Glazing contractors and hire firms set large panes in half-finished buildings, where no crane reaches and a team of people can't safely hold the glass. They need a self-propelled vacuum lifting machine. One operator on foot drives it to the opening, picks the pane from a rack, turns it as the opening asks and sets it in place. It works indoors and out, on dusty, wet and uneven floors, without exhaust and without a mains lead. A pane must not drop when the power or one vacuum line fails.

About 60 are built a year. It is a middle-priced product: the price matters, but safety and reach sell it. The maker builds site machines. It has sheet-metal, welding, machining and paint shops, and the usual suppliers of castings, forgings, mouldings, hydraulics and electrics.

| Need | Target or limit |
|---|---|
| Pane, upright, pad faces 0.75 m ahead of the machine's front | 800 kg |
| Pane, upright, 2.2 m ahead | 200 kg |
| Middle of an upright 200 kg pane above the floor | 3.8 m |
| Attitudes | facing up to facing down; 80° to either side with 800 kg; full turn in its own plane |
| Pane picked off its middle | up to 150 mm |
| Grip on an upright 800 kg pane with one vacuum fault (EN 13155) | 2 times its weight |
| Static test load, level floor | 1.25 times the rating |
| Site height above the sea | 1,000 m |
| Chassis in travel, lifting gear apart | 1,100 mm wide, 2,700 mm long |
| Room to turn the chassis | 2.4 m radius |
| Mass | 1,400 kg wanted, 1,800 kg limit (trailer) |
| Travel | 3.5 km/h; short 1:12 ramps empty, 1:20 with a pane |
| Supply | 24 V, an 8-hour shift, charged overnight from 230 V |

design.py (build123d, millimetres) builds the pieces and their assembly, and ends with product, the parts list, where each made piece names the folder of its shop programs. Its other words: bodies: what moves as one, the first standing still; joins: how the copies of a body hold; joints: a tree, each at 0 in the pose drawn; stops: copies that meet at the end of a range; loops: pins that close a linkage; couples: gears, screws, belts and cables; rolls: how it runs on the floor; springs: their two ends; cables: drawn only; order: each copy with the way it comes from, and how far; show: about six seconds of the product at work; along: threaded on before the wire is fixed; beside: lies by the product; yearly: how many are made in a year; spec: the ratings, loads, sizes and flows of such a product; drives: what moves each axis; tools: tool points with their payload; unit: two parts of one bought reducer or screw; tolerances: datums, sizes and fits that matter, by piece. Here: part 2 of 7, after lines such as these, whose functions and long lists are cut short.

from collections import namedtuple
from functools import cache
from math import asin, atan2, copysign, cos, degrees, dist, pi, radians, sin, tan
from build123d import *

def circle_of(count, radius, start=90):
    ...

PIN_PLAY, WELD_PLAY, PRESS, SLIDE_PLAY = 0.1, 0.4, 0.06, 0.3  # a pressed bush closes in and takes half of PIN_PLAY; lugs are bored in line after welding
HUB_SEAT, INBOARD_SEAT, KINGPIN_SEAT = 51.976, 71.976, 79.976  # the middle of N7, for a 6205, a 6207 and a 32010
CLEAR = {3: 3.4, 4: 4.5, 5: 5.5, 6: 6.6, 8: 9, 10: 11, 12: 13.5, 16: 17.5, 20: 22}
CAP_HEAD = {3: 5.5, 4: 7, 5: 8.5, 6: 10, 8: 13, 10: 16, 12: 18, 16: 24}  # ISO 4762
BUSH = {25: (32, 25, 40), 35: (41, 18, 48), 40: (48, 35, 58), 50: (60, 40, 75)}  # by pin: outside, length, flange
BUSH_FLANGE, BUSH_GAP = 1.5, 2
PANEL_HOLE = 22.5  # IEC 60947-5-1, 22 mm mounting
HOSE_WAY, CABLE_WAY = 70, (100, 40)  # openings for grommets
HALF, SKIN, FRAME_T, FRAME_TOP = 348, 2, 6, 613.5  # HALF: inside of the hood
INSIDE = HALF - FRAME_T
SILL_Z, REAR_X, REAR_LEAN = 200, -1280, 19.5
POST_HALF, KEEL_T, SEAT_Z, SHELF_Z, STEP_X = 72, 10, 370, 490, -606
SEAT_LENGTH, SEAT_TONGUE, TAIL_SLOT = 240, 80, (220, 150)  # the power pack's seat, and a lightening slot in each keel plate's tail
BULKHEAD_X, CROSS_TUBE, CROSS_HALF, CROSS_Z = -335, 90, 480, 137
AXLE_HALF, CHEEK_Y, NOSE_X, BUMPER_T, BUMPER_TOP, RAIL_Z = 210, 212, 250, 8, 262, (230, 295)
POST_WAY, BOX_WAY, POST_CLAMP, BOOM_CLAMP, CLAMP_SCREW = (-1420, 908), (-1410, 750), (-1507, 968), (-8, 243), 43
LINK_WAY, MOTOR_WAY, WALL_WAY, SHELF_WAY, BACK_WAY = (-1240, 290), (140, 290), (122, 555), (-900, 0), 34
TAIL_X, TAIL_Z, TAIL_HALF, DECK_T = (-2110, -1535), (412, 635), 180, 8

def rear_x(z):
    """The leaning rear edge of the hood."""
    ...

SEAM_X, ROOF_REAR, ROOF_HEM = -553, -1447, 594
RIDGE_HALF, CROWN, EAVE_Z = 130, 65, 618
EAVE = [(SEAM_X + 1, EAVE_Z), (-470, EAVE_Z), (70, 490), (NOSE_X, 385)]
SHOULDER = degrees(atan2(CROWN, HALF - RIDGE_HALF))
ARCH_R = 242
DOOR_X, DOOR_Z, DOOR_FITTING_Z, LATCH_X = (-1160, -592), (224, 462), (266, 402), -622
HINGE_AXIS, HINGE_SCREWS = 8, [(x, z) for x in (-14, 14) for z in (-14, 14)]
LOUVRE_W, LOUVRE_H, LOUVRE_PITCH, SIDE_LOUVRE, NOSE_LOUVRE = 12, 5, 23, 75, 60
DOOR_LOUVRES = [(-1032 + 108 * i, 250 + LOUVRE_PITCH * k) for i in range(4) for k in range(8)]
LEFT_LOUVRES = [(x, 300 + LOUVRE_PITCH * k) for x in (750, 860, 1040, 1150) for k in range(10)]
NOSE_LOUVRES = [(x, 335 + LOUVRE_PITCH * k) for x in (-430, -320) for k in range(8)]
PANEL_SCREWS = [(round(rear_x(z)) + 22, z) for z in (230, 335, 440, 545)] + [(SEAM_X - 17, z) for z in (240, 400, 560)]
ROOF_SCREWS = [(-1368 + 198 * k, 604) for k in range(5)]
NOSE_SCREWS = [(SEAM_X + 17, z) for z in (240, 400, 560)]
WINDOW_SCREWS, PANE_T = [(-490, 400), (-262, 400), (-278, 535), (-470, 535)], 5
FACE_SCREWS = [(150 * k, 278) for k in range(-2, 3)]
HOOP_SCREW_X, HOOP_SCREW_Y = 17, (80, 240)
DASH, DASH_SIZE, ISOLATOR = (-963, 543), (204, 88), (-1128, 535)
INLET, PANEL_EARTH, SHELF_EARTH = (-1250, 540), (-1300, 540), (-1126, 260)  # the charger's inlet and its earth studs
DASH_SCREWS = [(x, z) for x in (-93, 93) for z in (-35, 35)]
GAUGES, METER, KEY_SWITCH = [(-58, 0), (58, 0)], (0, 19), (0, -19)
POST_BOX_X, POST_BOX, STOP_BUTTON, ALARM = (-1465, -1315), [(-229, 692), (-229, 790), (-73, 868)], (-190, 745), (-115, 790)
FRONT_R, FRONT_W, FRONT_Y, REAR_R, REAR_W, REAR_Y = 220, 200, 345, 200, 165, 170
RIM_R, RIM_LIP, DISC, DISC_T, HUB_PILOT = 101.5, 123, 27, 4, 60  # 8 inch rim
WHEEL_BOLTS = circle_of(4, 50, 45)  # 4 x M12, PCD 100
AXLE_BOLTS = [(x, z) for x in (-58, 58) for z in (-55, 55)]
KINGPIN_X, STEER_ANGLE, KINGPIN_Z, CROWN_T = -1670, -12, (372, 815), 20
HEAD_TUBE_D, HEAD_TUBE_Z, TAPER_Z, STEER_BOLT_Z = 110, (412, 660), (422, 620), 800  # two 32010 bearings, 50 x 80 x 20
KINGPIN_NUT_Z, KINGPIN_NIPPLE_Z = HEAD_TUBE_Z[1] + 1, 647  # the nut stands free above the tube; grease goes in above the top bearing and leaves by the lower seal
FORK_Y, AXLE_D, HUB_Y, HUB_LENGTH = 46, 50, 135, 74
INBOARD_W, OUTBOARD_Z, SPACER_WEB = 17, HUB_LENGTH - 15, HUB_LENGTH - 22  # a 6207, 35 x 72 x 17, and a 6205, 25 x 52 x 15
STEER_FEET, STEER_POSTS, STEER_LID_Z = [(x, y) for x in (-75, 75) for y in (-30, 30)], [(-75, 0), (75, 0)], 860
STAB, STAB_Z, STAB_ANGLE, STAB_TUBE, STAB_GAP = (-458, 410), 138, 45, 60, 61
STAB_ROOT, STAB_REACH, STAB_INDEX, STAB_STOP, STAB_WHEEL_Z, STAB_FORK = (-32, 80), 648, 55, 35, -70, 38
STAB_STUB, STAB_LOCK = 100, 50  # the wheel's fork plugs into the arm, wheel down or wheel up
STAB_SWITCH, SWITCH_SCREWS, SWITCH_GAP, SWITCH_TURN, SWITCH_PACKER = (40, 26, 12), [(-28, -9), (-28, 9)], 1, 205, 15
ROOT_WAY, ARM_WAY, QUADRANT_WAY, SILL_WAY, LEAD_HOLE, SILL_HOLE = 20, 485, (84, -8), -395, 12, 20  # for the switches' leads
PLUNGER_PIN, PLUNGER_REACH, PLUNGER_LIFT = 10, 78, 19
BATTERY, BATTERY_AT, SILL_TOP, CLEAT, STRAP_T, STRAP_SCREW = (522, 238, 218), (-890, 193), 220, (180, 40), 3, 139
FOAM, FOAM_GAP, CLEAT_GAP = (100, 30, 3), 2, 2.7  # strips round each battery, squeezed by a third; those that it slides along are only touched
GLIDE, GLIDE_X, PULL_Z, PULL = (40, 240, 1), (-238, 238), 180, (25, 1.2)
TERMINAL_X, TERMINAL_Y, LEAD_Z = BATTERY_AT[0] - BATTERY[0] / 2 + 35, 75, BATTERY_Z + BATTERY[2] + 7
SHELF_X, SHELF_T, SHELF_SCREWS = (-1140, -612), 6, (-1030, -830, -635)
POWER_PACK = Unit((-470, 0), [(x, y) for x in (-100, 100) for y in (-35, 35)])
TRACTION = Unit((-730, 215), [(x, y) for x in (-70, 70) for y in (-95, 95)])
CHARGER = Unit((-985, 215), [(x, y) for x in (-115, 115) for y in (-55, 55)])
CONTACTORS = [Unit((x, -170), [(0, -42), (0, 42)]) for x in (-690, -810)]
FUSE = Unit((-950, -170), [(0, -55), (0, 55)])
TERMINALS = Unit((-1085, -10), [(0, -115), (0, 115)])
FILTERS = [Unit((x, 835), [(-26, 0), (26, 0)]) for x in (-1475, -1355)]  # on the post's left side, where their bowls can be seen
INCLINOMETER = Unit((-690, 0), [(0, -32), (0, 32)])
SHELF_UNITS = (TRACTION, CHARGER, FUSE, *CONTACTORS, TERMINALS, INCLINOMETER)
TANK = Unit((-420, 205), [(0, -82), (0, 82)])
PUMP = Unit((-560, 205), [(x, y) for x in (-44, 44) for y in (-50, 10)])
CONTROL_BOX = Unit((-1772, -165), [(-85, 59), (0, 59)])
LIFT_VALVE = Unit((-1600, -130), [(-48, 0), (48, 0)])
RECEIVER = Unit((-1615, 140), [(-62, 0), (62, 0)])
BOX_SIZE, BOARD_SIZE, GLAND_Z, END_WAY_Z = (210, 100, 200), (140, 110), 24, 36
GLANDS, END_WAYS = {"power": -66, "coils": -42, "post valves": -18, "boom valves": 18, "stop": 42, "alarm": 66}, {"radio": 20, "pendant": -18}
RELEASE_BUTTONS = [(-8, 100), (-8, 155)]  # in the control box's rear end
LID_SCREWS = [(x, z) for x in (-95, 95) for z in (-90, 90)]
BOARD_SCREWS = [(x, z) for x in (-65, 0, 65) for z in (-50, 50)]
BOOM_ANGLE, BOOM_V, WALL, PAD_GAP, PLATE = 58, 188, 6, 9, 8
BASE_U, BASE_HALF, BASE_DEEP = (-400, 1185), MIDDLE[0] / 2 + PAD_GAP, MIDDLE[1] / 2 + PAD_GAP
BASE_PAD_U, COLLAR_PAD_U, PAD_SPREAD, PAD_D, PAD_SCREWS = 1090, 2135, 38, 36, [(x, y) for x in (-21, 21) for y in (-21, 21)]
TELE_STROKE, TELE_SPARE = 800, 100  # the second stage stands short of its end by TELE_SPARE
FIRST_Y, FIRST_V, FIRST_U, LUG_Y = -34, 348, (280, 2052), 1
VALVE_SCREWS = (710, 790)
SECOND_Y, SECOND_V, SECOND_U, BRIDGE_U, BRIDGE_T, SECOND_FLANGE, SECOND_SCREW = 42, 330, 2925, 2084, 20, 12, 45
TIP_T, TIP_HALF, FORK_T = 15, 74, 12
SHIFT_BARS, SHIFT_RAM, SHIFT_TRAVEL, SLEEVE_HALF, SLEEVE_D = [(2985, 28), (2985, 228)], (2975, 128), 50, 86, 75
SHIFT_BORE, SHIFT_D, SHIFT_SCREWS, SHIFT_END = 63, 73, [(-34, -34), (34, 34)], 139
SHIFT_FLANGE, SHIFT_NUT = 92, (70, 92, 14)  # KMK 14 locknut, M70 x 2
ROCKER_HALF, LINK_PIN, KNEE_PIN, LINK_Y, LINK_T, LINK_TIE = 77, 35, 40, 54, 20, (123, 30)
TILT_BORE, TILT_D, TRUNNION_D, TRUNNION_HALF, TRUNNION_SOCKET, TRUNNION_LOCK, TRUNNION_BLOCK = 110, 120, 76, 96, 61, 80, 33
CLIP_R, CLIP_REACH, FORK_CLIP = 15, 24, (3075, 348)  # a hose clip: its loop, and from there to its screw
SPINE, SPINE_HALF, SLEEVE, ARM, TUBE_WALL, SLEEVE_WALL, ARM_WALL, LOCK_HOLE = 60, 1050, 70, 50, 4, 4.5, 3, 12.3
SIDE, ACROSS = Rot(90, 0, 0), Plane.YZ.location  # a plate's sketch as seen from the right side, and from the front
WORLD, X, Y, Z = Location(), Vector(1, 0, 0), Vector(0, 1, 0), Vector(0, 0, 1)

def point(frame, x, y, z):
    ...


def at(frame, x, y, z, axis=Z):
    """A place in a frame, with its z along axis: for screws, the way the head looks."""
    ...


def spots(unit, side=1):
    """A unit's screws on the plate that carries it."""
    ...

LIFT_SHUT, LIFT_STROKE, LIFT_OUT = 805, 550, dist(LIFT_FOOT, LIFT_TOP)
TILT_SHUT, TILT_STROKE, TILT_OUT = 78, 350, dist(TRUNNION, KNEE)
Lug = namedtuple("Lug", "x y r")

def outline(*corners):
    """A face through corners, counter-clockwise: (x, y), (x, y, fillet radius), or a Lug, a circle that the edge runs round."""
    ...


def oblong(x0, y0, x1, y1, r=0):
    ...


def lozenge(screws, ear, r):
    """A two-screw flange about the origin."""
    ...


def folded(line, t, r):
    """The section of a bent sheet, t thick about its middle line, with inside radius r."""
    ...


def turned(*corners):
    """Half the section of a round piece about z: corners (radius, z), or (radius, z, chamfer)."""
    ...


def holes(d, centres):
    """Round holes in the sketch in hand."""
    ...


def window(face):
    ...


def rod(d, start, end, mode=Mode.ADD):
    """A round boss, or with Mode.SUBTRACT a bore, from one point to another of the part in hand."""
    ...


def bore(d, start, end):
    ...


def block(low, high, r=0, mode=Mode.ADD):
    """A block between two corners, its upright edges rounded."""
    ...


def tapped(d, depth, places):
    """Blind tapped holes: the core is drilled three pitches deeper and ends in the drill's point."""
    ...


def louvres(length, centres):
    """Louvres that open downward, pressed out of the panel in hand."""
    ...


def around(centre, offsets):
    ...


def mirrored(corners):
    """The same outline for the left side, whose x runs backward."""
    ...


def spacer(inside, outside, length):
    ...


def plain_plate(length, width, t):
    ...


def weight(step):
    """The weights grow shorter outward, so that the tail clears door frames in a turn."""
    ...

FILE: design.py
def make_weight_e():
    return weight(4)


def make_post_box():
    with BuildPart() as cover:
        extrude(Plane.YZ.offset(POST_BOX_X[0]) * folded(POST_BOX, SKIN, SKIN), amount=POST_BOX_X[1] - POST_BOX_X[0], dir=X)
    return cover.part


def post_box_end(button):
    (out, low), (_, knee), (inside, high) = POST_BOX
    with BuildPart() as plate:
        with BuildSketch():
            add(outline((out + 1, low), (-POST_HALF, low), (-POST_HALF, high - 0.8), (out + 1, knee - 0.8, 3)))
            if button:
                holes(PANEL_HOLE, [STOP_BUTTON, ALARM])
                holes(44, [(-112, 740)])
        extrude(amount=SKIN)
    return plate.part


def make_post_box_back():
    return post_box_end(True)


def make_post_box_front():
    return post_box_end(False)


def make_shelf():
    with BuildPart() as plate:
        with BuildSketch():
            add(oblong(SHELF_X[0], -245, SHELF_X[1], INSIDE - 6, 15))
            holes(CLEAR[6], [(x, side * (POST_HALF - KEEL_T / 2)) for x in SHELF_SCREWS for side in (-1, 1)])
            holes(6, [SHELF_EARTH] + [spot for unit in SHELF_UNITS for spot in spots(unit)])
            holes(HOSE_WAY, [SHELF_WAY])
            with Locations(CHARGER.at):  # air way
                SlotOverall(190, 80, mode=Mode.SUBTRACT)
        extrude(amount=SHELF_T)
    return plate.part


def make_pack_seat():
    """Its tongue runs back between the keel plates, and ties them together past their step when the frame is twisted."""
    with BuildPart() as plate:
        with BuildSketch():
            Rectangle(SEAT_LENGTH, 2 * POST_HALF - KEEL_T)
            add(oblong(-SEAT_LENGTH / 2 - SEAT_TONGUE, KEEL_T - POST_HALF, 0, POST_HALF - KEEL_T))
            holes(6, POWER_PACK.screws)
        extrude(amount=SHELF_T)
    return plate.part


def make_battery_tray():
    """It spans from the keel plate to the sill, which lies toward +y; its top is z = 0."""
    half = BATTERY[0] / 2 + 17
    with BuildPart() as plate:
        with BuildSketch():
            add(oblong(-half, POST_HALF - BATTERY_AT[1], half, HALF - 1 - BATTERY_AT[1]))
            with Locations((-118, 16), (118, 16)):
                RectangleRounded(195, 225, 30, mode=Mode.SUBTRACT)
            holes(6, [(0, STRAP_SCREW)])
        extrude(amount=-FRAME_T)
    return plate.part


def make_battery_cleat():
    return plain_plate(*CLEAT, FRAME_T)


def make_battery_foam():
    return plain_plate(*FOAM)


def make_battery_glide():
    return plain_plate(*GLIDE)


def make_battery_pull():
    """Webbing drawn tight round a battery, with a hand loop toward +y."""
    (x, y), (wide, t) = (size / 2 for size in BATTERY[:2]), PULL
    with BuildPart() as band:
        with BuildSketch():
            add(oblong(-x - t, -y - t, x + t, y + t, 8 + t))
            add(oblong(60, y - 10, 190, y + 28, 12))
            window(oblong(-x, -y, x, y, 8))
            window(oblong(60 + t, y + t, 190 - t, y + 28 - t, 12 - t))
        extrude(amount=wide / 2, both=True)
    return band.part


def make_battery_strap():
    """It hooks into the keel plate, lies over the battery and is screwed to the tray."""
    top, side = GLIDE[2] + BATTERY[2] + FOAM_GAP + STRAP_T / 2, BATTERY[1] / 2 + FOAM_GAP + STRAP_T / 2
    with BuildPart() as strap:
        extrude(Plane.YZ * folded([(POST_HALF - KEEL_T - BATTERY_AT[1], top), (side, top), (side, STRAP_T / 2), (STRAP_SCREW + 11, STRAP_T / 2)], STRAP_T, STRAP_T), amount=25, both=True)
        bore(CLEAR[6], (0, STRAP_SCREW, 0), (0, STRAP_SCREW, STRAP_T))
    return strap.part


# ---------------------------------------------------------------- hood


def roof_line(offset, reach):
    """The hood's section from right to left, offset outward from its inside, out to y = reach."""
    lean = radians(SHOULDER)
    ridge_y, ridge_z = RIDGE_HALF + offset * tan(lean / 2), EAVE_Z + CROWN + offset
    eave_z = ridge_z - (reach - ridge_y) * tan(lean)
    return [(-reach, eave_z), (-ridge_y, ridge_z), (ridge_y, ridge_z), (reach, eave_z)]


def on_hoop(x, offset):
    """The four screws across the top at x, offset outward from the hood's inside."""
    near, far = HOOP_SCREW_Y
    ridge = [Pos(x, side * near, EAVE_Z + CROWN) for side in (-1, 1)]
    shoulders = [Pos(x, side * far, EAVE_Z + CROWN - (far - RIDGE_HALF) * tan(radians(SHOULDER))) * Rot(-side * SHOULDER, 0, 0) for side in (-1, 1)]
    return [place * Pos(0, 0, offset) for place in ridge + shoulders]


def make_hoop():
    with BuildPart() as strip:
        extrude(Plane.YZ.offset(SEAM_X) * folded(roof_line(-FRAME_T / 2, INSIDE + 0.9), FRAME_T, 9), amount=32, both=True)
        with Locations(*on_hoop(SEAM_X - HOOP_SCREW_X, 0), *on_hoop(SEAM_X + HOOP_SCREW_X, 0)):
            Cylinder(3, 20, mode=Mode.SUBTRACT)
    return strip.part


def make_roof():
    side = HALF + SKIN / 2
    with BuildPart() as roof:
        extrude(Plane.YZ.offset(ROOF_REAR) * folded([(-side, ROOF_HEM), *roof_line(SKIN / 2, side), (side, ROOF_HEM)], SKIN, SKIN), amount=SEAM_X - 1 - ROOF_REAR, dir=X)
        block((ROOF_REAR - 20, -POST_HALF - 3, EAVE_Z), (-1270, POST_HALF + 3, 720), 4, Mode.SUBTRACT)
        for x, z in ROOF_SCREWS:
            bore(CLEAR[6], (x, -400, z), (x, 400, z))
        with Locations(*on_hoop(SEAM_X - HOOP_SCREW_X, 0)):
            Cylinder(CLEAR[6] / 2, 20, mode=Mode.SUBTRACT)
    return roof.part


def nose_facets(y0, rise0, y1, rise1):
    """A strip of three facets that runs down the nose between two lines, folded twice."""
    lines = [[Vector(x, y, z + rise) for x, z in EAVE] for y, rise in ((y0, rise0), (y1, rise1))]
    with BuildPart() as wedge:
        extrude(Face(Wire.make_polygon([*lines[0], lines[0][-1] - 200 * Z, Vector(EAVE[0][0], y0, lines[0][-1].Z - 200)])), amount=(lines[1][0] - lines[0][0]).length, dir=lines[1][0] - lines[0][0])
        fillet([e for e in wedge.edges() if any((e.center() - (a + b) / 2).length < 1 for a, b in zip(lines[0][1:3], lines[1][1:3]))], 4)
    return Shell([face for face in wedge.faces() if face.normal_at().Z > 0.5])


def make_nose_ridge():
    with BuildPart() as strip:
        add(Solid.thicken(nose_facets(-RIDGE_HALF, CROWN, RIDGE_HALF, CROWN), SKIN))
        with Locations(*on_hoop(SEAM_X + HOOP_SCREW_X, 0)[:2]):
            Cylinder(CLEAR[6] / 2, 20, mode=Mode.SUBTRACT)
    return strip.part


def make_left_shoulder():
    with BuildPart() as strip:
        add(Solid.thicken(nose_facets(RIDGE_HALF, CROWN, HALF, 0), SKIN))
        with Locations(on_hoop(SEAM_X + HOOP_SCREW_X, 0)[3]):
            Cylinder(CLEAR[6] / 2, 20, mode=Mode.SUBTRACT)
    return strip.part


def make_right_shoulder():
    with BuildPart() as strip:
        add(mirror(make_left_shoulder(), Plane.XZ, mode=Mode.PRIVATE))
    return strip.part


def make_nose_face():
    low = EAVE[-1][1]
    with BuildPart() as plate:
        with BuildSketch():
            add(outline((-HALF, BUMPER_TOP), (HALF, BUMPER_TOP), (HALF, low), (RIDGE_HALF, low + CROWN), (-RIDGE_HALF, low + CROWN), (-HALF, low)))
            holes(CLEAR[6], FACE_SCREWS)
        extrude(amount=SKIN)
    return plate.part


def nose_side_blank():
    with BuildSketch() as blank:
        add(outline((SEAM_X + 1, SILL_Z), (0, SILL_Z), (0, BUMPER_TOP), (NOSE_X, BUMPER_TOP), *EAVE[::-1]))
        holes(2 * ARCH_R, [(0, FRONT_R)])
        holes(CLEAR[6], NOSE_SCREWS + WINDOW_SCREWS)
    return blank.sketch


def make_right_nose_side():
    with BuildPart() as panel:
        extrude(nose_side_blank(), amount=SKIN)
        louvres(NOSE_LOUVRE, NOSE_LOUVRES)
    return panel.part


def make_left_nose_side():
    with BuildPart() as panel:
        extrude(nose_side_blank(), amount=SKIN)
        block((-455, 412, 0), (-292, 512, SKIN), 10, Mode.SUBTRACT)
    return panel.part


def make_sight_window():
    with BuildPart() as pane:
        with BuildSketch():
            add(outline(*[Lug(x, z, 14) for x, z in WINDOW_SCREWS]))
            holes(8, WINDOW_SCREWS)
        extrude(amount=PANE_T)
    return pane.part


SIDE_PANEL = [(rear_x(SILL_Z), SILL_Z), (SEAM_X - 1, SILL_Z), (SEAM_X - 1, ROOF_HEM - 1), (rear_x(ROOF_HEM - 1), ROOF_HEM - 1)]
HINGE_HOLES = [spot for z in DOOR_FITTING_Z for spot in around((DOOR_X[0], z), HINGE_SCREWS)]


def make_right_panel():
    with BuildPart() as panel:
        with BuildSketch():
            add(outline(*SIDE_PANEL))
            window(oblong(DOOR_X[0], DOOR_Z[0], DOOR_X[1], DOOR_Z[1], 1))
            with Locations(DASH):
                RectangleRounded(170, 72, 5, mode=Mode.SUBTRACT)
            holes(CLEAR[6], PANEL_SCREWS)
            holes(CLEAR[5], around(DASH, DASH_SCREWS) + [spot for spot in HINGE_HOLES if spot[0] < DOOR_X[0]])
            holes(PANEL_HOLE, [ISOLATOR])
        extrude(amount=SKIN)
    return panel.part


def left_panel_blank():
    with BuildSketch() as blank:
        add(outline(*mirrored(SIDE_PANEL)))
        holes(CLEAR[6], mirrored(PANEL_SCREWS))
        holes(PANEL_HOLE, mirrored([INLET]))
        holes(CLEAR[5], mirrored([PANEL_EARTH]))
    return blank.sketch


def make_left_panel():
    with BuildPart() as panel:
        extrude(left_panel_blank(), amount=SKIN)
        louvres(SIDE_LOUVRE, LEFT_LOUVRES)
    return panel.part


def door_blank():
    with BuildSketch() as blank:
        add(oblong(DOOR_X[0] + 2, DOOR_Z[0] + 2, DOOR_X[1] - 2, DOOR_Z[1] - 2))
        holes(CLEAR[5], [spot for spot in HINGE_HOLES if spot[0] > DOOR_X[0]])
        holes(PANEL_HOLE, [(LATCH_X, z) for z in DOOR_FITTING_Z])
    return blank.sketch


def make_door():
    with BuildPart() as panel:
        extrude(door_blank(), amount=SKIN)
        louvres(SIDE_LOUVRE, DOOR_LOUVRES)
    return panel.part


def hinge_leaf(side):
    block((min(side * 22, side * 6.2), -24, 0), (max(side * 22, side * 6.2), 24, HINGE_AXIS), 2)
    for x, y in HINGE_SCREWS:
        if x * side > 0:
            bore(5, (x, y, 0), (x, y, 7))


def make_door_hinge():
    """Surface hinge, 44 x 48, screwed on from behind: the fixed leaf with its pin."""
    with BuildPart() as leaf:
        hinge_leaf(-1)
        rod(5, (0, -20, HINGE_AXIS), (0, 20, HINGE_AXIS))
        for y in (-18, 18):
            rod(12, (0, y - 6, HINGE_AXIS), (0, y + 6, HINGE_AXIS))
            block((-8, y - 4, 1), (0, y + 4, HINGE_AXIS))
    return leaf.part


def make_door_leaf():
    with BuildPart() as leaf:
        hinge_leaf(1)
        rod(12, (0, -11.9, HINGE_AXIS), (0, 11.9, HINGE_AXIS))
        block((0, -10, 1), (8, 10, HINGE_AXIS))
        bore(5.1, (0, -12, HINGE_AXIS), (0, 12, HINGE_AXIS))
    return leaf.part


def make_door_latch():
    """Housing of a quarter-turn latch; its barrel has the 22 mm panel thread."""
    with BuildPart() as latch:
        revolve(turned((6.05, -15.8), (11, -15.8), (11, 0), (15, 0), (15, 5.8, 2), (6.05, 5.8)), Axis.Z)
    return latch.part


def make_latch_handle():
    with BuildPart() as handle:
        block((-40, -8, 6), (22, 8, 16), 6)
        rod(12, (0, 0, 6), (0, 0, -16))
        block((-4, -4, -18.8), (4, 4, -16))
        bore(6, (0, 0, -19), (0, 0, -4))
    return handle.part


def make_latch_cam():
    """Both edges of its tongue are ramped, so that it draws the door shut."""
    grip = SKIN + FRAME_T + 0.2
    with BuildPart() as cam:
        extrude(Plane.XZ * folded([(-12, -17.5), (20, -17.5), (24, -grip - 1.5), (48, -grip - 1.5)], 3, 1), amount=9, both=True)
        block((-4.05, -4.05, -25), (4.05, 4.05, 0), mode=Mode.SUBTRACT)
        for side in (-1, 1):
            extrude(Plane.YZ.offset(20) * Face(Wire.make_polygon([(side * 2, -grip), (side * 9, -grip - 2.2), (side * 9, -grip)])), amount=30, dir=X, mode=Mode.SUBTRACT)
    return cam.part


def make_dash_plate():
    with BuildPart() as plate:
        with BuildSketch():
            RectangleRounded(*DASH_SIZE, 6)
            holes(CLEAR[5], DASH_SCREWS)
            holes(PANEL_HOLE, [*GAUGES, METER, KEY_SWITCH])
        extrude(amount=3)
    return plate.part


def panel_barrel(length=30):
    rod(22, (0, 0, 0), (0, 0, -length))


def make_vacuum_gauge():
    with BuildPart() as gauge:
        revolve(turned((0, 0), (25, 0), (25, 16, 2), (21, 16), (21, 13), (0, 13)), Axis.Z)
        panel_barrel()
    return gauge.part


def make_battery_meter():
    with BuildPart() as meter:
        block((-16, -14, 0), (16, 14, 8), 3)
        panel_barrel()
    return meter.part


def make_key_switch():
    with BuildPart() as switch:
        revolve(turned((0, 0), (14.5, 0), (14.5, 10, 2), (0, 10)), Axis.Z)
        rod(22, (-1.5, 0, 19), (1.5, 0, 19))
        panel_barrel()
    return switch.part


def make_isolator():
    with BuildPart() as switch:
        block((-33, -33, 0), (33, 33, 22), 6)
        rod(40, (0, 0, 22), (0, 0, 28))
        block((-7, -24, 28), (7, 24, 42), 5)
        panel_barrel()
    return switch.part


def make_mains_inlet():
    with BuildPart() as inlet:
        revolve(turned((0, 0), (17, 0), (17, 14, 2), (0, 14)), Axis.Z)
        panel_barrel()
    return inlet.part


def make_stop_button():
    with BuildPart() as button:
        revolve(turned((0, 0), (15, 0), (15, 16), (22, 18), (22, 31, 5), (0, 31)), Axis.Z)
        panel_barrel(45)
    return button.part


# ---------------------------------------------------------------- wheels, axles and steering


def tyre(radius, width, blocks):
    """Turf tyre about z, with five rows of tread blocks."""
    half, bead, tread = width / 2, width / 2 - 18, 7
    side = [(RIM_R, bead), (RIM_LIP + 1, bead), (RIM_LIP + 22, half, 40), (radius - 6, half, 32)]
    with BuildPart() as piece:
        revolve(Plane.XZ * outline(*[(c[0], -c[1], *c[2:]) for c in side], (radius, -half / 4), (radius, half / 4), *side[::-1]), Axis.Z)
        for z in (-0.56, -0.18, 0.18, 0.56):
            revolve(turned((radius - tread - 3, z * half - 2.5), (radius + 5, z * half - 2.5), (radius + 5, z * half + 2.5), (radius - tread - 3, z * half + 2.5)), Axis.Z, mode=Mode.SUBTRACT)
        groove = turned((radius - 34, -half - 2), (radius + 5, -half - 2), (radius + 5, half + 2), (radius - 34, half + 2), (radius - tread - 5, 0.72 * half), (radius - tread - 5, -0.72 * half))
        add([Rot(0, 0, 360 * k / blocks) * Solid.extrude(groove, 7 * Y) for k in range(blocks)], mode=Mode.SUBTRACT)
    return piece.part


def rim(width):
    """Pressed steel rim about z; its disc bears on the hub at z = DISC."""
    bead, well = width / 2 - 18, RIM_R - 4
    with BuildPart() as piece:
        revolve(turned((RIM_R, -bead), (RIM_LIP, -bead), (RIM_LIP, -bead - 8, 2), (well, -bead - 4), (well, DISC), (HUB_PILOT / 2 + 0.2, DISC), (HUB_PILOT / 2 + 0.2, DISC + DISC_T), (70, DISC + DISC_T),
                       (78, DISC + 14), (88, DISC + 14), (well - 4, DISC + 8), (well, bead + 4), (RIM_LIP, bead + 8, 2), (RIM_LIP, bead), (RIM_R, bead)), Axis.Z)
        with Locations(*WHEEL_BOLTS):
            Hole(CLEAR[12] / 2)
        rod(8, (well + 1, 0, bead - 24), (well - 20, 0, bead - 2))  # valve
    return piece.part


def make_front_tyre():
    return tyre(FRONT_R, FRONT_W, 36)


def make_front_rim():
    return rim(FRONT_W)


def make_rear_tyre():
    return tyre(REAR_R, REAR_W, 32)


def make_rear_rim():
    return rim(REAR_W)


def make_transaxle():
    motor = (-130, 60)
    with BuildPart() as axle:
        rod(70, (0, -340, 0), (0, 340, 0))
        extrude(Plane.XZ.offset(60) * outline(Lug(0, 0, 88), Lug(*motor, 78)), amount=90)
        rod(150, (motor[0], -60, motor[1]), (motor[0], 140, motor[1]))
        rod(110, (motor[0], 140, motor[1]), (motor[0], 185, motor[1]))
        block((motor[0] - 35, -20, 120), (motor[0] + 35, 70, 155), 6)
        for side in (-1, 1):
            extrude(Plane.XZ.offset(-side * (AXLE_HALF - 8)) * oblong(-76, -73, 76, 73, 12), amount=8, both=True)
            bore(40.1, (0, side * 240, 0), (0, side * 340, 0))
            for x, z in AXLE_BOLTS:
                bore(12, (x, side * (AXLE_HALF - 16), z), (x, side * AXLE_HALF, z))
    return axle.part


def make_drive_hub():
    """The transaxle's output, about z from the middle of the axle."""
    face = FRONT_Y + DISC
    with BuildPart() as hub:
        revolve(turned((0, 241), (20, 241), (20, 340.5), (32, 340.5), (32, face - 14), (65, face - 14), (65, face), (HUB_PILOT / 2, face), (HUB_PILOT / 2, face + 30, 4), (0, face + 30)), Axis.Z)
        with Locations(*[(x, y, face) for x, y in WHEEL_BOLTS]):
            Hole(6)
    return hub.part


def make_head_tube():
    (low, high), (lower, upper), seat = HEAD_TUBE_Z, TAPER_Z, KINGPIN_SEAT / 2
    with BuildPart() as tube:
        revolve(turned((seat, low, 1), (HEAD_TUBE_D / 2, low, 1), (HEAD_TUBE_D / 2, high, 1), (seat, high, 1), (seat, upper), (35, upper), (35, lower + 20), (seat, lower + 20)), Axis.Z)
        bore(6, (0, 0, KINGPIN_NIPPLE_Z), (-HEAD_TUBE_D, 0, KINGPIN_NIPPLE_Z))
    return tube.part


KINGPIN_THREAD = (KINGPIN_NUT_Z + 1, KINGPIN_NUT_Z + 13)  # M45 x 1.5 for a KMK 9 locknut


def make_kingpin():
    (low, high), lower, (start, end) = KINGPIN_Z, TAPER_Z[0], KINGPIN_THREAD
    with BuildPart() as shaft:
        revolve(turned((0, low), (30, low, 1), (30, low + CROWN_T), (34, low + CROWN_T), (34, low + CROWN_T + 12, 1), (30, low + CROWN_T + 12), (30, lower, 1), (25.005, lower), (25.005, lower + 21), (24.995, lower + 22),
                       (24.995, start - 4.15, 0.5), (21.3, start - 4.15), (21.3, start), (22.5, start), (22.5, end, 1), (19.97, end), (19.97, high, 1), (0, high)), Axis.Z)
        bore(10.5, (-30, 0, STEER_BOLT_Z), (30, 0, STEER_BOLT_Z))
    return shaft.part


def make_fork_crown():
    with BuildPart() as plate:
        with BuildSketch():
            RectangleRounded(120, 2 * FORK_Y + 34, 12)
            holes(60 + WELD_PLAY, [(0, 0)])
        extrude(amount=CROWN_T)
    return plate.part


def make_fork_leg():
    high = KINGPIN_Z[0] - REAR_R
    with BuildPart() as plate:
        with BuildSketch():
            add(outline(Lug(0, 0, 44), (52, high), (-52, high)))
            holes(AXLE_D + WELD_PLAY, [(0, 0)])
        extrude(amount=FORK_T / 2, both=True)
    return plate.part


def make_rear_axle():
    end = HUB_Y + HUB_LENGTH - 0.3
    half = [(AXLE_D / 2, HUB_Y - 12, 1), (21.5, HUB_Y - 12), (21.5, HUB_Y), (17.5, HUB_Y), (17.5, HUB_Y + INBOARD_W + 1), (15.5, HUB_Y + INBOARD_W + 3), (15.5, HUB_Y + SPACER_WEB - 0.5),
            (12.5, HUB_Y + SPACER_WEB - 0.5), (12.5, end, 1), (0, end)]
    with BuildPart() as axle:
        revolve(turned(*[(c[0], -c[1], *c[2:]) for c in half[::-1]], *half), Axis.Z)
        tapped(10, 19, [at(WORLD, 0, 0, side * end, side * Z) for side in (-1, 1)])
    return axle.part


def make_rear_hub():
    face, inner, outer = REAR_Y + DISC - HUB_Y, INBOARD_SEAT / 2, HUB_SEAT / 2
    with BuildPart() as hub:
        revolve(turned((inner, 0, 0.5), (43, 0, 1), (43, face - 14), (64, face - 14, 1), (64, face, 1), (HUB_PILOT / 2, face), (HUB_PILOT / 2, HUB_LENGTH, 1), (outer, HUB_LENGTH, 0.5),
                       (outer, OUTBOARD_Z), (22.5, OUTBOARD_Z), (22.5, face - 20), (32, face - 20), (32, INBOARD_W), (inner, INBOARD_W)), Axis.Z)
        with Locations(*WHEEL_BOLTS):
            Hole(6)
    return hub.part


def make_hub_spacer():
    """The axle's cap clamps both inner rings through it."""
    with BuildPart() as piece:
        revolve(turned((17.65, INBOARD_W, 0.5), (21, INBOARD_W, 0.5), (21, OUTBOARD_Z - 3), (16, OUTBOARD_Z - 3), (16, OUTBOARD_Z, 0.5), (12.65, OUTBOARD_Z, 0.5), (12.65, SPACER_WEB), (17.65, SPACER_WEB)), Axis.Z)
    return piece.part


def make_bearing_cone():
    """Inner ring and rollers of a 32010, wide end down."""
    with BuildPart() as ring:
        revolve(turned((25, 0, 1), (35.5, 0), (30.5, 20), (25, 20, 1)), Axis.Z)
    return ring.part


def make_bearing_cup():
    with BuildPart() as ring:
        revolve(turned((34.45, 4.5), (40, 4.5, 0.5), (40, 20, 1), (30.6, 20)), Axis.Z)
    return ring.part


def make_kingpin_spacer():
    """The nut sets the bearings through it, and the top seal runs on it."""
    return spacer(50.1, 60, KINGPIN_NUT_Z - TAPER_Z[1] - 20)


def make_steering_gear():
    """Worm gear motor with a hollow shaft; it stands on the deck at z = 0."""
    with BuildPart() as gear:
        block((-88, -58, 45), (88, 58, 55), 12)
        rod(120, (0, 0, 55), (0, 0, 145))
        rod(56, (-55, 80, 100), (55, 80, 100))
        rod(80, (-55, 80, 100), (-205, 80, 100))
        for x, y in STEER_FEET:
            rod(20, (x, y, 0), (x, y, 45))
            bore(CLEAR[8], (x, y, 0), (x, y, 55))
        for x, y in STEER_POSTS:
            rod(18, (x, y, 55), (x, y, STEER_LID_Z - TAIL_Z[1]))
            bore(6, (x, y, STEER_LID_Z - TAIL_Z[1] - 14), (x, y, STEER_LID_Z - TAIL_Z[1]))
        bore(56.1, (0, 0, 45), (0, 0, 145))
    return gear.part


def make_steering_sleeve():
    """The steering gear's hollow shaft, with a cross hole for the bolt that turns the kingpin."""
    z = STEER_BOLT_Z - TAIL_Z[1]
    with BuildPart() as sleeve:
        revolve(turned((20, 40), (32, 40), (32, 44.8), (28, 44.8), (28, 145.2), (32, 145.2), (32, z + 15), (20, z + 15)), Axis.Z)
        for side in (-1, 1):
            block((side * 35 - 6, -20, z - 12), (side * 35 + 6, 20, z + 16), mode=Mode.SUBTRACT)
        bore(10.5, (-40, 0, z), (40, 0, z))
    return sleeve.part


def make_steering_cover():
    with BuildPart() as cover:
        extrude(Plane.YZ.offset(-150) * folded([(-70, -36), (-70, 1.5), (70, 1.5), (70, -36)], 3, 3), amount=245, dir=X)
        with Locations(*STEER_POSTS):
            Hole(CLEAR[6] / 2)
    return cover.part


# ---------------------------------------------------------------- stabilisers


LATCH_SWITCH = Pos(0, -STAB_INDEX) * Rot(0, 0, SWITCH_TURN) * Pos(-PLUNGER_PIN / 2 - SWITCH_GAP, 0)  # it faces the last index hole


def make_quadrant():
    """The lower lug, with three index holes and the arc that limits the swing; the sill lies toward +y, the cross tube toward +x."""
    sill = STAB[1] - HALF
    with BuildPart() as plate:
        with BuildSketch():
            add(outline(Lug(0, 0, 73), (BULKHEAD_X - STAB[0], -30), (BULKHEAD_X - STAB[0], sill), (-60, sill)))
            holes(25, [(0, 0)])
            holes(10.5, [(-STAB_INDEX * cos(a), -STAB_INDEX * sin(a)) for a in (0, pi / 4, pi / 2)])
            holes(4, [point(LATCH_SWITCH, x, y, 0) for x, y in SWITCH_SCREWS])
            holes(LEAD_HOLE, [QUADRANT_WAY])
            with BuildLine(mode=Mode.PRIVATE) as arc:
                CenterArc((0, 0), STAB_STOP, 180, 90)
            SlotArc(arc.edge(), CAP_HEAD[8] + 0.3, mode=Mode.SUBTRACT)
        extrude(amount=KEEL_T / 2, both=True)
    return plate.part


def make_stabiliser_lug():
    sill = STAB[1] - HALF
    with BuildPart() as plate:
        with BuildSketch():
            add(outline(Lug(0, 0, 30), (BULKHEAD_X - STAB[0], -10), (BULKHEAD_X - STAB[0], sill), (-42, sill)))
            holes(25, [(0, 0)])
        extrude(amount=KEEL_T / 2, both=True)
    return plate.part


def make_stabiliser_root():
    half = STAB_TUBE / 2
    with BuildPart() as root:
        block((STAB_ROOT[0], -half, -half), (STAB_ROOT[1], half, half))
        Hole(12.5)
        bore(10.2, (STAB_INDEX, 0, -half), (STAB_INDEX, 0, half))
        tapped(16, 22, [Pos(STAB_INDEX, 0, half)])
        tapped(8, 15, [at(WORLD, STAB_STOP, 0, -half, -Z)])
        for y in (-ROOT_WAY, ROOT_WAY):  # the lead takes the outer one, on the right or the left
            bore(8, (STAB_ROOT[0], y, 0), (STAB_ROOT[1], y, 0))
    return root.part


STAB_END = STAB_REACH - STAB_FORK / 2 - PLATE


def make_stabiliser_arm():
    with BuildPart() as tube:
        add(square_tube(STAB_TUBE, STAB_ROOT[1], STAB_END, [STAB_END - STAB_LOCK]))
        bore(LEAD_HOLE, (ARM_WAY, 0, 0), (ARM_WAY, 0, -STAB_TUBE))
    return tube.part


def make_switch_packer():
    """It holds a switch so far under the arm that only a fork with its wheel down reaches it."""
    with BuildPart() as plate:
        with BuildSketch():
            add(oblong(-STAB_SWITCH[0], -17, -14, 17, 3))
            holes(4, SWITCH_SCREWS)
        extrude(amount=-SWITCH_PACKER)
    return plate.part


def make_wheel_stub():
    return square_tube(ARM, STAB_END - STAB_STUB, STAB_END, [STAB_END - STAB_LOCK], TUBE_WALL)


def make_lock_pin():
    """Ball-lock pin 12 with a button handle; its balls lie below the arm."""
    with BuildPart() as piece:
        revolve(turned((0, -STAB_TUBE - 10), (5.98, -STAB_TUBE - 10, 1), (5.98, 0), (9, 0), (9, 12), (16, 18), (16, 26, 2), (5, 26), (5, 31, 1), (0, 31)), Axis.Z)
    return piece.part


def make_stabiliser_switch():
    """Inductive, with its face at x = 0. One sees the plunger's tip through the quadrant's last hole, one the cheek of a fork that is home with its wheel down."""
    length, width, high = STAB_SWITCH
    with BuildPart() as switch:
        with BuildSketch():
            add(oblong(-length, -width / 2, 0, width / 2, 2))
            holes(CLEAR[4], SWITCH_SCREWS)
        extrude(amount=high)
    return switch.part


def make_wheel_cheek():
    with BuildPart() as plate:
        with BuildSketch():
            add(outline(Lug(0, STAB_WHEEL_Z, 22), (36, -30), (36, 42, 4), (-36, 42, 4), (-36, -30)))
            holes(12.5, [(0, STAB_WHEEL_Z)])
        extrude(amount=PLATE / 2, both=True)
    return plate.part


def make_wheel_bridge():
    return plain_plate(STAB_FORK, 60, PLATE)


def make_stabiliser_wheel():
    half = STAB_FORK / 2 - 0.5
    with BuildPart() as wheel:
        revolve(turned((6.15, -half), (55, -half, 5), (55, half, 5), (6.15, half)), Axis.Z)
    return wheel.part


def make_plunger_body():
    """Index plunger, M16, on the arm's top at z = 0."""
    with BuildPart() as body:
        revolve(turned((5.05, -18), (8, -18), (8, 0), (11, 0), (11, 38, 1), (5.05, 38), (5.05, 13 + PLUNGER_LIFT), (7.5, 13 + PLUNGER_LIFT), (7.5, 7), (5.05, 7)), Axis.Z)
    return body.part


def make_plunger_pin():
    r = PLUNGER_PIN / 2
    with BuildPart() as piece:
        revolve(turned((0, -PLUNGER_REACH), (r, -PLUNGER_REACH, 1), (r, 7), (7.2, 7), (7.2, 13), (r, 13), (r, 42), (9, 44), (16, 62), (16, 72, 3), (0, 72)), Axis.Z)
    return piece.part


# ---------------------------------------------------------------- supply: electrics, hydraulics, vacuum

FOOT = 4  # thickness of the bought units' feet


def foot(unit, margin=9):
    """The foot of a bought unit, with its screw holes."""
    xs, ys = zip(*unit.screws)
    with BuildSketch() as sketch:
        add(oblong(min(xs) - margin, min(ys) - margin, max(xs) + margin, max(ys) + margin, 4))
        holes(CLEAR[6], unit.screws)
    return sketch.sketch


def make_battery():  # 4D case
    length, width, high = BATTERY
    with BuildPart() as battery:
        block((-length / 2, -width / 2, 0), (length / 2, width / 2, high), 8)
        for y in (-TERMINAL_Y, TERMINAL_Y):
            rod(18, (TERMINAL_X - BATTERY_AT[0], y, high), (TERMINAL_X - BATTERY_AT[0], y, high + 10))
    return battery.part


def make_power_pack():
    with BuildPart() as pack:
        extrude(foot(POWER_PACK), amount=FOOT)
        block((-75, -44, FOOT), (75, 44, 175), 8)
        rod(128, (0, -44, 95), (0, -290, 95))
        extrude(Plane.XZ.offset(-44) * oblong(-88, 12, 88, 196, 30), amount=-280)
        rod(45, (-30, 100, 196), (-30, 100, 222))
        rod(36, (-40, 0, 175), (-40, 0, 205))
    return pack.part

def make_traction_controller():
    with BuildPart() as unit:
        extrude(foot(TRACTION), amount=FOOT)
        block((-75, -82, FOOT), (75, 82, 62), 10)
        for k in range(5):
            rod(14, (-56 + 28 * k, -55, 62), (-56 + 28 * k, -55, 78))
        block((-30, 35, 62), (30, 65, 80), 3)
    return unit.part


def make_charger():
    with BuildPart() as unit:
        extrude(foot(CHARGER), amount=FOOT)
        block((-102, -70, 0), (102, 70, 60), 8)
        for k in range(8):
            block((-95, -59 + 16 * k, 60), (95, -53 + 16 * k, 78))
    return unit.part


def make_contactor():
    with BuildPart() as unit:
        extrude(foot(CONTACTORS[0]), amount=FOOT)
        block((-28, -30, 0), (28, 30, 95), 5)
        for y in (-16, 16):
            rod(10, (0, y, 95), (0, y, 115))
    return unit.part


def make_fuse_holder():
    with BuildPart() as unit:
        extrude(foot(FUSE), amount=FOOT)
        block((-18, -44, 0), (18, 44, 32), 4)
        for y in (-30, 30):
            rod(8, (0, y, 32), (0, y, 48))
    return unit.part


def make_terminal_block():
    with BuildPart() as unit:
        extrude(foot(TERMINALS), amount=FOOT)
        block((-22, -102, 0), (22, 102, 45), 2)
    return unit.part


def make_inclinometer():
    """It reads the chassis' slope, lengthwise and across."""
    with BuildPart() as unit:
        extrude(foot(INCLINOMETER), amount=FOOT)
        block((-26, -22, 0), (26, 22, 32), 4)
    return unit.part


def make_hose_clip():
    """A lined loop round hoses that run along x; its screw is at the origin."""
    with BuildPart() as clip:
        block((-8, -CLIP_REACH, 0), (8, 8, SKIN))
        rod(2 * CLIP_R, (-8, -CLIP_REACH, CLIP_R + 0.5), (8, -CLIP_REACH, CLIP_R + 0.5))
        bore(2 * (CLIP_R - SKIN), (-8, -CLIP_REACH, CLIP_R + 0.5), (8, -CLIP_REACH, CLIP_R + 0.5))
        bore(CLEAR[6], (0, 0, 0), (0, 0, SKIN))
    return clip.part


def make_hose_clamp():
    """A saddle over the hoses, which run along x; its screw is at the origin."""
    with BuildPart() as clamp:
        extrude(Plane.YZ * folded([(10, 1), (-12, 1), (-12, 44), (-2 * CLAMP_SCREW + 12, 44), (-2 * CLAMP_SCREW + 12, 0)], SKIN, SKIN), amount=13, both=True)
        bore(CLEAR[6], (0, 0, 0), (0, 0, SKIN))
    return clamp.part


TANK_TOP, TANK_PORTS, STUB = 160, circle_of(3, 36, 180), 16


def make_vacuum_tank():
    with BuildPart() as tank:
        extrude(foot(TANK), amount=FOOT)
        revolve(turned((0, 0), (68, 0), (68, TANK_TOP, 10), (0, TANK_TOP)), Axis.Z)
        revolve(turned((0, 3), (65, 3), (65, TANK_TOP - 12), (0, TANK_TOP - 12)), Axis.Z, mode=Mode.SUBTRACT)
        for x, y in TANK_PORTS:  # 1/4 NPT
            bore(13.5, (x, y, TANK_TOP - 13), (x, y, TANK_TOP))
    return tank.part


def pipe_stub():
    """A 1/4 NPT stub with its hexagon."""
    rod(13.5, (0, 0, 0), (0, 0, -10))
    extrude(Face(Wire.make_polygon(circle_of(6, 11))), amount=10, dir=Z)


def make_check_valve():
    with BuildPart() as valve:
        pipe_stub()
        revolve(turned((0, 10), (9, 10), (9, 40, 2), (4, 40), (4, 55), (0, 55)), Axis.Z)
    return valve.part


def make_vacuum_switch():
    with BuildPart() as switch:
        pipe_stub()
        rod(30, (0, 0, 10), (0, 0, 45))
        block((-22, -9, 45), (22, 9, 68), 3)
    return switch.part


def make_release_valve():
    with BuildPart() as valve:
        pipe_stub()
        block((-14, -14, 10), (14, 14, 36), 2)
        rod(28, (0, 0, 36), (0, 0, 70))
        rod(12, (-24, 0, 23), (24, 0, 23))  # both stubs are on the pads' side: one for the gauge, one for the feed
    return valve.part


PUMP_PORT, FILTER_PORTS = (0, 55, 128), [(x, 0, 36 + STUB) for x in (8, -8)]


def make_vacuum_pump():
    with BuildPart() as pump:
        extrude(foot(PUMP), amount=FOOT)
        rod(66, (0, -110, 45), (0, 20, 45))
        block((-20, -55, 0), (20, 15, 20))
        block((-34, 20, 8), (34, 90, 92), 10)
        rod(84, (0, PUMP_PORT[1], 92), PUMP_PORT)
        rod(10, PUMP_PORT, Vector(PUMP_PORT) + STUB * Z)
    return pump.part


def make_vacuum_filter():
    """It hangs on a wall at z = 0; the bowl below its head catches water."""
    with BuildPart() as piece:
        extrude(foot(FILTERS[0]), amount=FOOT)
        block((-16, -12, 0), (16, 12, 36))
        rod(28, (0, -12, 20), (0, -60, 20))
        rod(8, (0, -60, 20), (0, -68, 20))
        for x, y, z in FILTER_PORTS:
            rod(10, (x, y, 20), (x, y, z))
    return piece.part


def make_load_sensor():
    """One reads each side of the lift cylinder's piston, and so both give the boom's moment."""
    with BuildPart() as sensor:
        pipe_stub()
        revolve(turned((0, 10), (10, 10), (10, 38, 2), (5, 38), (5, 46), (0, 46)), Axis.Z)
    return sensor.part


def make_lift_valve():
    """Sectional valve block: inlet with relief valve, lift section and outlet, with its coils toward the right side."""
    with BuildPart() as valve:
        extrude(foot(LIFT_VALVE), amount=FOOT)
        for k in range(4):
            block((-37, -35, 47 * k), (37, 40, 47 * k + 45), 3)
            block((-33, -30, 47 * k + 45), (33, 35, 47 * k + 47))
            rod(34, (-12, -35, 47 * k + 24), (-12, -72, 47 * k + 24))
            rod(16, (22, -35, 47 * k + 24), (22, -55, 47 * k + 24))
    return valve.part


def make_radio_receiver():
    with BuildPart() as unit:
        extrude(foot(RECEIVER), amount=FOOT)
        block((-52, -25, 0), (52, 30, 140), 8)
        rod(9, (-30, 0, 140), (-30, 0, 215))
    return unit.part


BOX_WALL = 3
BOX_WAYS = {**{name: at(WORLD, x, BOX_SIZE[1] / 2, GLAND_Z, Y) for name, x in GLANDS.items()}, **{name: at(WORLD, -BOX_SIZE[0] / 2, y, END_WAY_Z, -X) for name, y in END_WAYS.items()}}


def make_control_box():
    """Stock enclosure that opens to the right, with bosses for its lid and for the board."""
    w, d, h = BOX_SIZE[0] / 2, BOX_SIZE[1] / 2, BOX_SIZE[2]
    with BuildPart() as box:
        extrude(Plane.XZ.offset(-d) * oblong(-w, 0, w, h, 8), amount=2 * d - 4)
        extrude(Plane.XZ.offset(BOX_WALL - d) * oblong(BOX_WALL - w, BOX_WALL, w - BOX_WALL, h - BOX_WALL, 5), amount=2 * d, mode=Mode.SUBTRACT)
        for x, z in LID_SCREWS:
            rod(16, (x, 4 - d, h / 2 + z), (x, d - 2, h / 2 + z))
            bore(5, (x, 4 - d, h / 2 + z), (x, 18 - d, h / 2 + z))
        for x, z in BOARD_SCREWS:
            rod(7, (x, d - 11, h / 2 + z), (x, d - 2, h / 2 + z))
            bore(3, (x, d - 11, h / 2 + z), (x, d - 3, h / 2 + z))
        for x, y in CONTROL_BOX.screws:
            block((x - 10, d - 1, 0), (x + 10, y + 8, FOOT))
            bore(CLEAR[6], (x, y, 0), (x, y, FOOT))
        for way_in in BOX_WAYS.values():
            bore(16, way_in.position, point(way_in, 0, 0, -BOX_WALL))
        for y, z in RELEASE_BUTTONS:
            bore(PANEL_HOLE, (-w, y, z), (BOX_WALL - w, y, z))
    return box.part


def make_release_button():
    """Its cap lies sunk in a guard ring."""
    with BuildPart() as button:
        revolve(turned((0, 0), (15, 0), (15, 14, 1), (12, 14), (12, 9), (0, 9)), Axis.Z)
        panel_barrel()
    return button.part


def make_box_gland():
    with BuildPart() as gland:
        extrude(Face(Wire.make_polygon(circle_of(6, 11))), amount=4, dir=Z)
        revolve(turned((0, -8), (8, -8), (8, 6), (10, 6), (10, 22, 2.5), (0, 22)), Axis.Z)
        Hole(5)
    return gland.part


def make_pendant_socket():
    """Bulkhead socket, with the pendant's plug locked on."""
    with BuildPart() as piece:
        revolve(turned((0, -10), (8, -10), (8, 0), (11, 0), (11, 20, 1), (8, 20), (8, 42), (5, 50), (0, 50)), Axis.Z)
    return piece.part


def make_control_lid():
    with BuildPart() as lid:
        with BuildSketch():
            RectangleRounded(BOX_SIZE[0], BOX_SIZE[2], 8)
            holes(CLEAR[5], LID_SCREWS)
            holes(14, [(0, -50)])
        extrude(amount=4)
    return lid.part


def make_keypad():
    with BuildPart() as pad:
        block((-55, -65, 0), (55, 65, 1.5), 5)
        for x, y in [(0, 40), (-26, 5), (26, 5), (-26, -38), (26, -38)]:
            rod(26, (x, y, 1.5), (x, y, 4))
    return pad.part


def make_control_board():
    with BuildPart() as board:
        with BuildSketch():
            Rectangle(*BOARD_SIZE)
            holes(3.2, BOARD_SCREWS)
        extrude(amount=1.6)
    return board.part


def make_alarm():
    """Lamp and sounder for low vacuum. The board keeps it quiet by feeding it; without that supply it sounds from its own cell."""
    with BuildPart() as lamp:
        revolve(turned((0, 0), (15, 0), (15, 14, 4), (0, 14)), Axis.Z)
        panel_barrel()
    return lamp.part


# ---------------------------------------------------------------- hydraulic cylinders, along x with their eyes across y


def barrel(outside, inside, rod_d, back, front, room):
    """A tube from back to front, closed by a cap and a gland; the piston runs over room."""
    section = turned((0, back), (outside / 2, back, 3), (outside / 2, front, 2), (rod_d / 2 + 0.05, front), (rod_d / 2 + 0.05, room[1]), (inside / 2, room[1]), (inside / 2, room[0]), (0, room[0]))
    revolve(ACROSS * section, Axis.X)


def piston_rod(inside, rod_d, piston, end):
    section = turned((0, piston[0]), (inside / 2 - 0.05, piston[0]), (inside / 2 - 0.05, piston[1]), (rod_d / 2, piston[1]), (rod_d / 2, end), (0, end))
    revolve(ACROSS * section, Axis.X)


def eye(x, outside, width, d):
    rod(outside, (x, -width / 2, 0), (x, width / 2, 0))
    bore(d, (x, -width, 0), (x, width, 0))


LIFT_EYE_D, LIFT_EYES, GAUGE_PORTS = 70, (POST_HALF - KEEL_T - BUSH_GAP, BASE_HALF - BUSH_GAP), [(x, 26, 74) for x in (385, 455)]
LIFT_PORT = (45, 12, 44)  # one each side in the barrel's base


def greased_eye(x, half):
    """An eye for two bushes, with a grease nipple's hole toward -z."""
    eye(x, LIFT_EYE_D, 2 * half, BUSH[40][0])
    bore(6, (x, 0, 0), (x, 0, -LIFT_EYE_D))


def make_lift_barrel():
    with BuildPart() as piece:
        barrel(110, 100, 55, 45, 715, (65, 115 + LIFT_STROKE))
        rod(64, (0, 0, 0), (50, 0, 0))
        greased_eye(0, LIFT_EYES[0])
        block((350, -26, 51), (490, 26, 94), 4)  # counterbalance valve
        rod(28, (490, 0, 73), (530, 0, 73))
        for start, end, x in ((350, 110, 110), (530, 690, 690)):
            rod(13, (start, 0, 71), (end, 0, 71))
            rod(24, (x, 0, 52), (x, 0, 82))
        for port in GAUGE_PORTS:  # 1/4 NPT, to each side of the piston
            bore(13.5, port, Vector(port) - 13 * Y)
    return piece.part


def make_lift_rod():
    out = LIFT_OUT - LIFT_SHUT
    with BuildPart() as piece:
        piston_rod(100, 55, (65 + out, 115 + out), LIFT_OUT - 10)
        greased_eye(LIFT_OUT, LIFT_EYES[1])
    return piece.part


def make_first_barrel():
    with BuildPart() as piece:
        barrel(60, 50, 35, 34, 922, (47, 87 + TELE_STROKE))
        rod(40, (0, 0, 0), (40, 0, 0))
        eye(0, 54, 60, 30)
        block((700, -15, 25.5), (800, 15, 38), 3)
        for x in VALVE_SCREWS:
            bore(6, (x, 0, 27), (x, 0, 38))
    return piece.part


def make_first_rod():
    with BuildPart() as piece:
        piston_rod(50, 35, (47 + TELE_STROKE, 87 + TELE_STROKE), FIRST_U[1] - FIRST_U[0] - 10)
        eye(FIRST_U[1] - FIRST_U[0], 52, 60, 30)
    return piece.part


def make_holding_valve():
    """The holding valve and feed pipe on the first telescope cylinder."""
    with BuildPart() as valve:
        block((700, -18, 38), (800, 18, 75), 3)
        for x in (732, 768):
            rod(20, (x, 0, 75), (x, 0, 98))
        rod(22, (670, 0, 56), (850, 0, 56))
        rod(12, (670, 0, 56), (240, 0, 56))
        rod(22, (240, 0, 30), (240, 0, 68))
        for x in VALVE_SCREWS:
            bore(CLEAR[6], (x, 0, 38), (x, 0, 75))
    return valve.part


def make_second_barrel():
    """Flange-mounted: x = 0 is the face that bears on the collar's bridge."""
    with BuildPart() as piece:
        extrude(Plane.YZ * outline(Lug(-SECOND_SCREW, 0, 13), Lug(0, -1, 31), Lug(SECOND_SCREW, 0, 13), Lug(0, 1, 31)), amount=SECOND_FLANGE)
        bore(58, (0, 0, 0), (SECOND_FLANGE, 0, 0))
        barrel(60, 50, 30, -TELE_STROKE - 39, 61, (-TELE_STROKE - 19, 21))
        for y in (-SECOND_SCREW, SECOND_SCREW):
            bore(CLEAR[12], (0, y, 0), (SECOND_FLANGE, y, 0))
    return piece.part


def make_second_rod():
    end = SECOND_U - BRIDGE_U - BRIDGE_T
    with BuildPart() as piece:
        piston_rod(50, 30, (-19 - TELE_SPARE, 21 - TELE_SPARE), end - 10)
        eye(end, 52, 36, 30)
    return piece.part


SHIFT_NOSE = (TIP_HALF - 3, TIP_HALF + SHIFT_NUT[2])


def make_shift_barrel():
    """Through-rod cylinder about z. Its flange thrusts on the left tip cheek, the nut on its nose on the right one; two screws keep it from turning."""
    room, end, outside, inside, nose = SHIFT_TRAVEL + 10, TIP_HALF + PLATE, SHIFT_D / 2, SHIFT_BORE / 2, SHIFT_NUT[0] / 2
    with BuildPart() as piece:
        revolve(turned((12.55, -SHIFT_NOSE[1]), (nose, -SHIFT_NOSE[1], 1), (nose, -SHIFT_NOSE[0]), (outside, -SHIFT_NOSE[0], 1), (outside, end), (12.55, end), (12.55, room), (inside, room),
                       (inside, -room), (12.55, -room)), Axis.Z)
        with BuildSketch(Plane.XY.offset(TIP_HALF)):
            Circle(SHIFT_FLANGE / 2)
            add(lozenge(SHIFT_SCREWS, 10, outside + 3))
            holes(SHIFT_BORE, [(0, 0)])
            holes(CLEAR[8], SHIFT_SCREWS)
        extrude(amount=PLATE)
    return piece.part


def make_shift_rod():
    with BuildPart() as piece:
        rod(25, (0, 0, -SHIFT_END), (0, 0, SHIFT_END))
        rod(SHIFT_BORE - 0.1, (0, 0, -10), (0, 0, 10))
        for side in (-1, 1):
            bore(12, (0, 0, side * SHIFT_END), (0, 0, side * (SHIFT_END - 24)))
    return piece.part


def make_tilt_barrel():
    """Trunnion-mounted: the sockets for its two journals lie at x = 0."""
    r, half = TILT_D / 2, TRUNNION_BLOCK
    with BuildPart() as piece:
        block((-30, -TRUNNION_HALF, -half), (30, TRUNNION_HALF, half), 4)
        bore(TILT_D - 4, (-half, 0, 0), (half, 0, 0))
        barrel(TILT_D, TILT_BORE, 40, -TILT_STROKE - 32, 36, (-TILT_STROKE - 20, 10))
        for side in (-1, 1):
            bore(40, (0, side * TRUNNION_HALF, 0), (0, side * (TRUNNION_SOCKET - 0.5), 0))
            bore(CLEAR[8], (0, side * TRUNNION_LOCK, 0), (0, side * TRUNNION_LOCK, half))
            bore(8, (0, side * TRUNNION_LOCK, 0), (0, side * TRUNNION_LOCK, -half))
        block((-105, -22, r - 4), (-35, 22, r + 27), 3)  # holding valve
        rod(12, (-105, 0, r + 12), (-350, 0, r + 12))
        rod(22, (-350, 0, r - 3), (-350, 0, r + 22))
    return piece.part


def make_tilt_rod():
    out = TILT_OUT - TILT_SHUT
    with BuildPart() as piece:
        piston_rod(TILT_BORE, 40, (out - TILT_STROKE - 20, out - TILT_STROKE + 10), TILT_OUT - 36)
        rod(36, (TILT_OUT - 36, 0, 0), (TILT_OUT - 20, 0, 0))
        greased_eye(TILT_OUT, LINK_Y - BUSH_GAP)
    return piece.part


# ---------------------------------------------------------------- base boom


def pad_holes(centres):
    """The way in for a wear pad, and the screws of the plate over it."""
    holes(PAD_D + SLIDE_PLAY, centres)
    holes(8, [spot for centre in centres for spot in around(centre, PAD_SCREWS)])


def side_pads(u):
    return [(u, BOOM_V - PAD_SPREAD), (u, BOOM_V + PAD_SPREAD)]
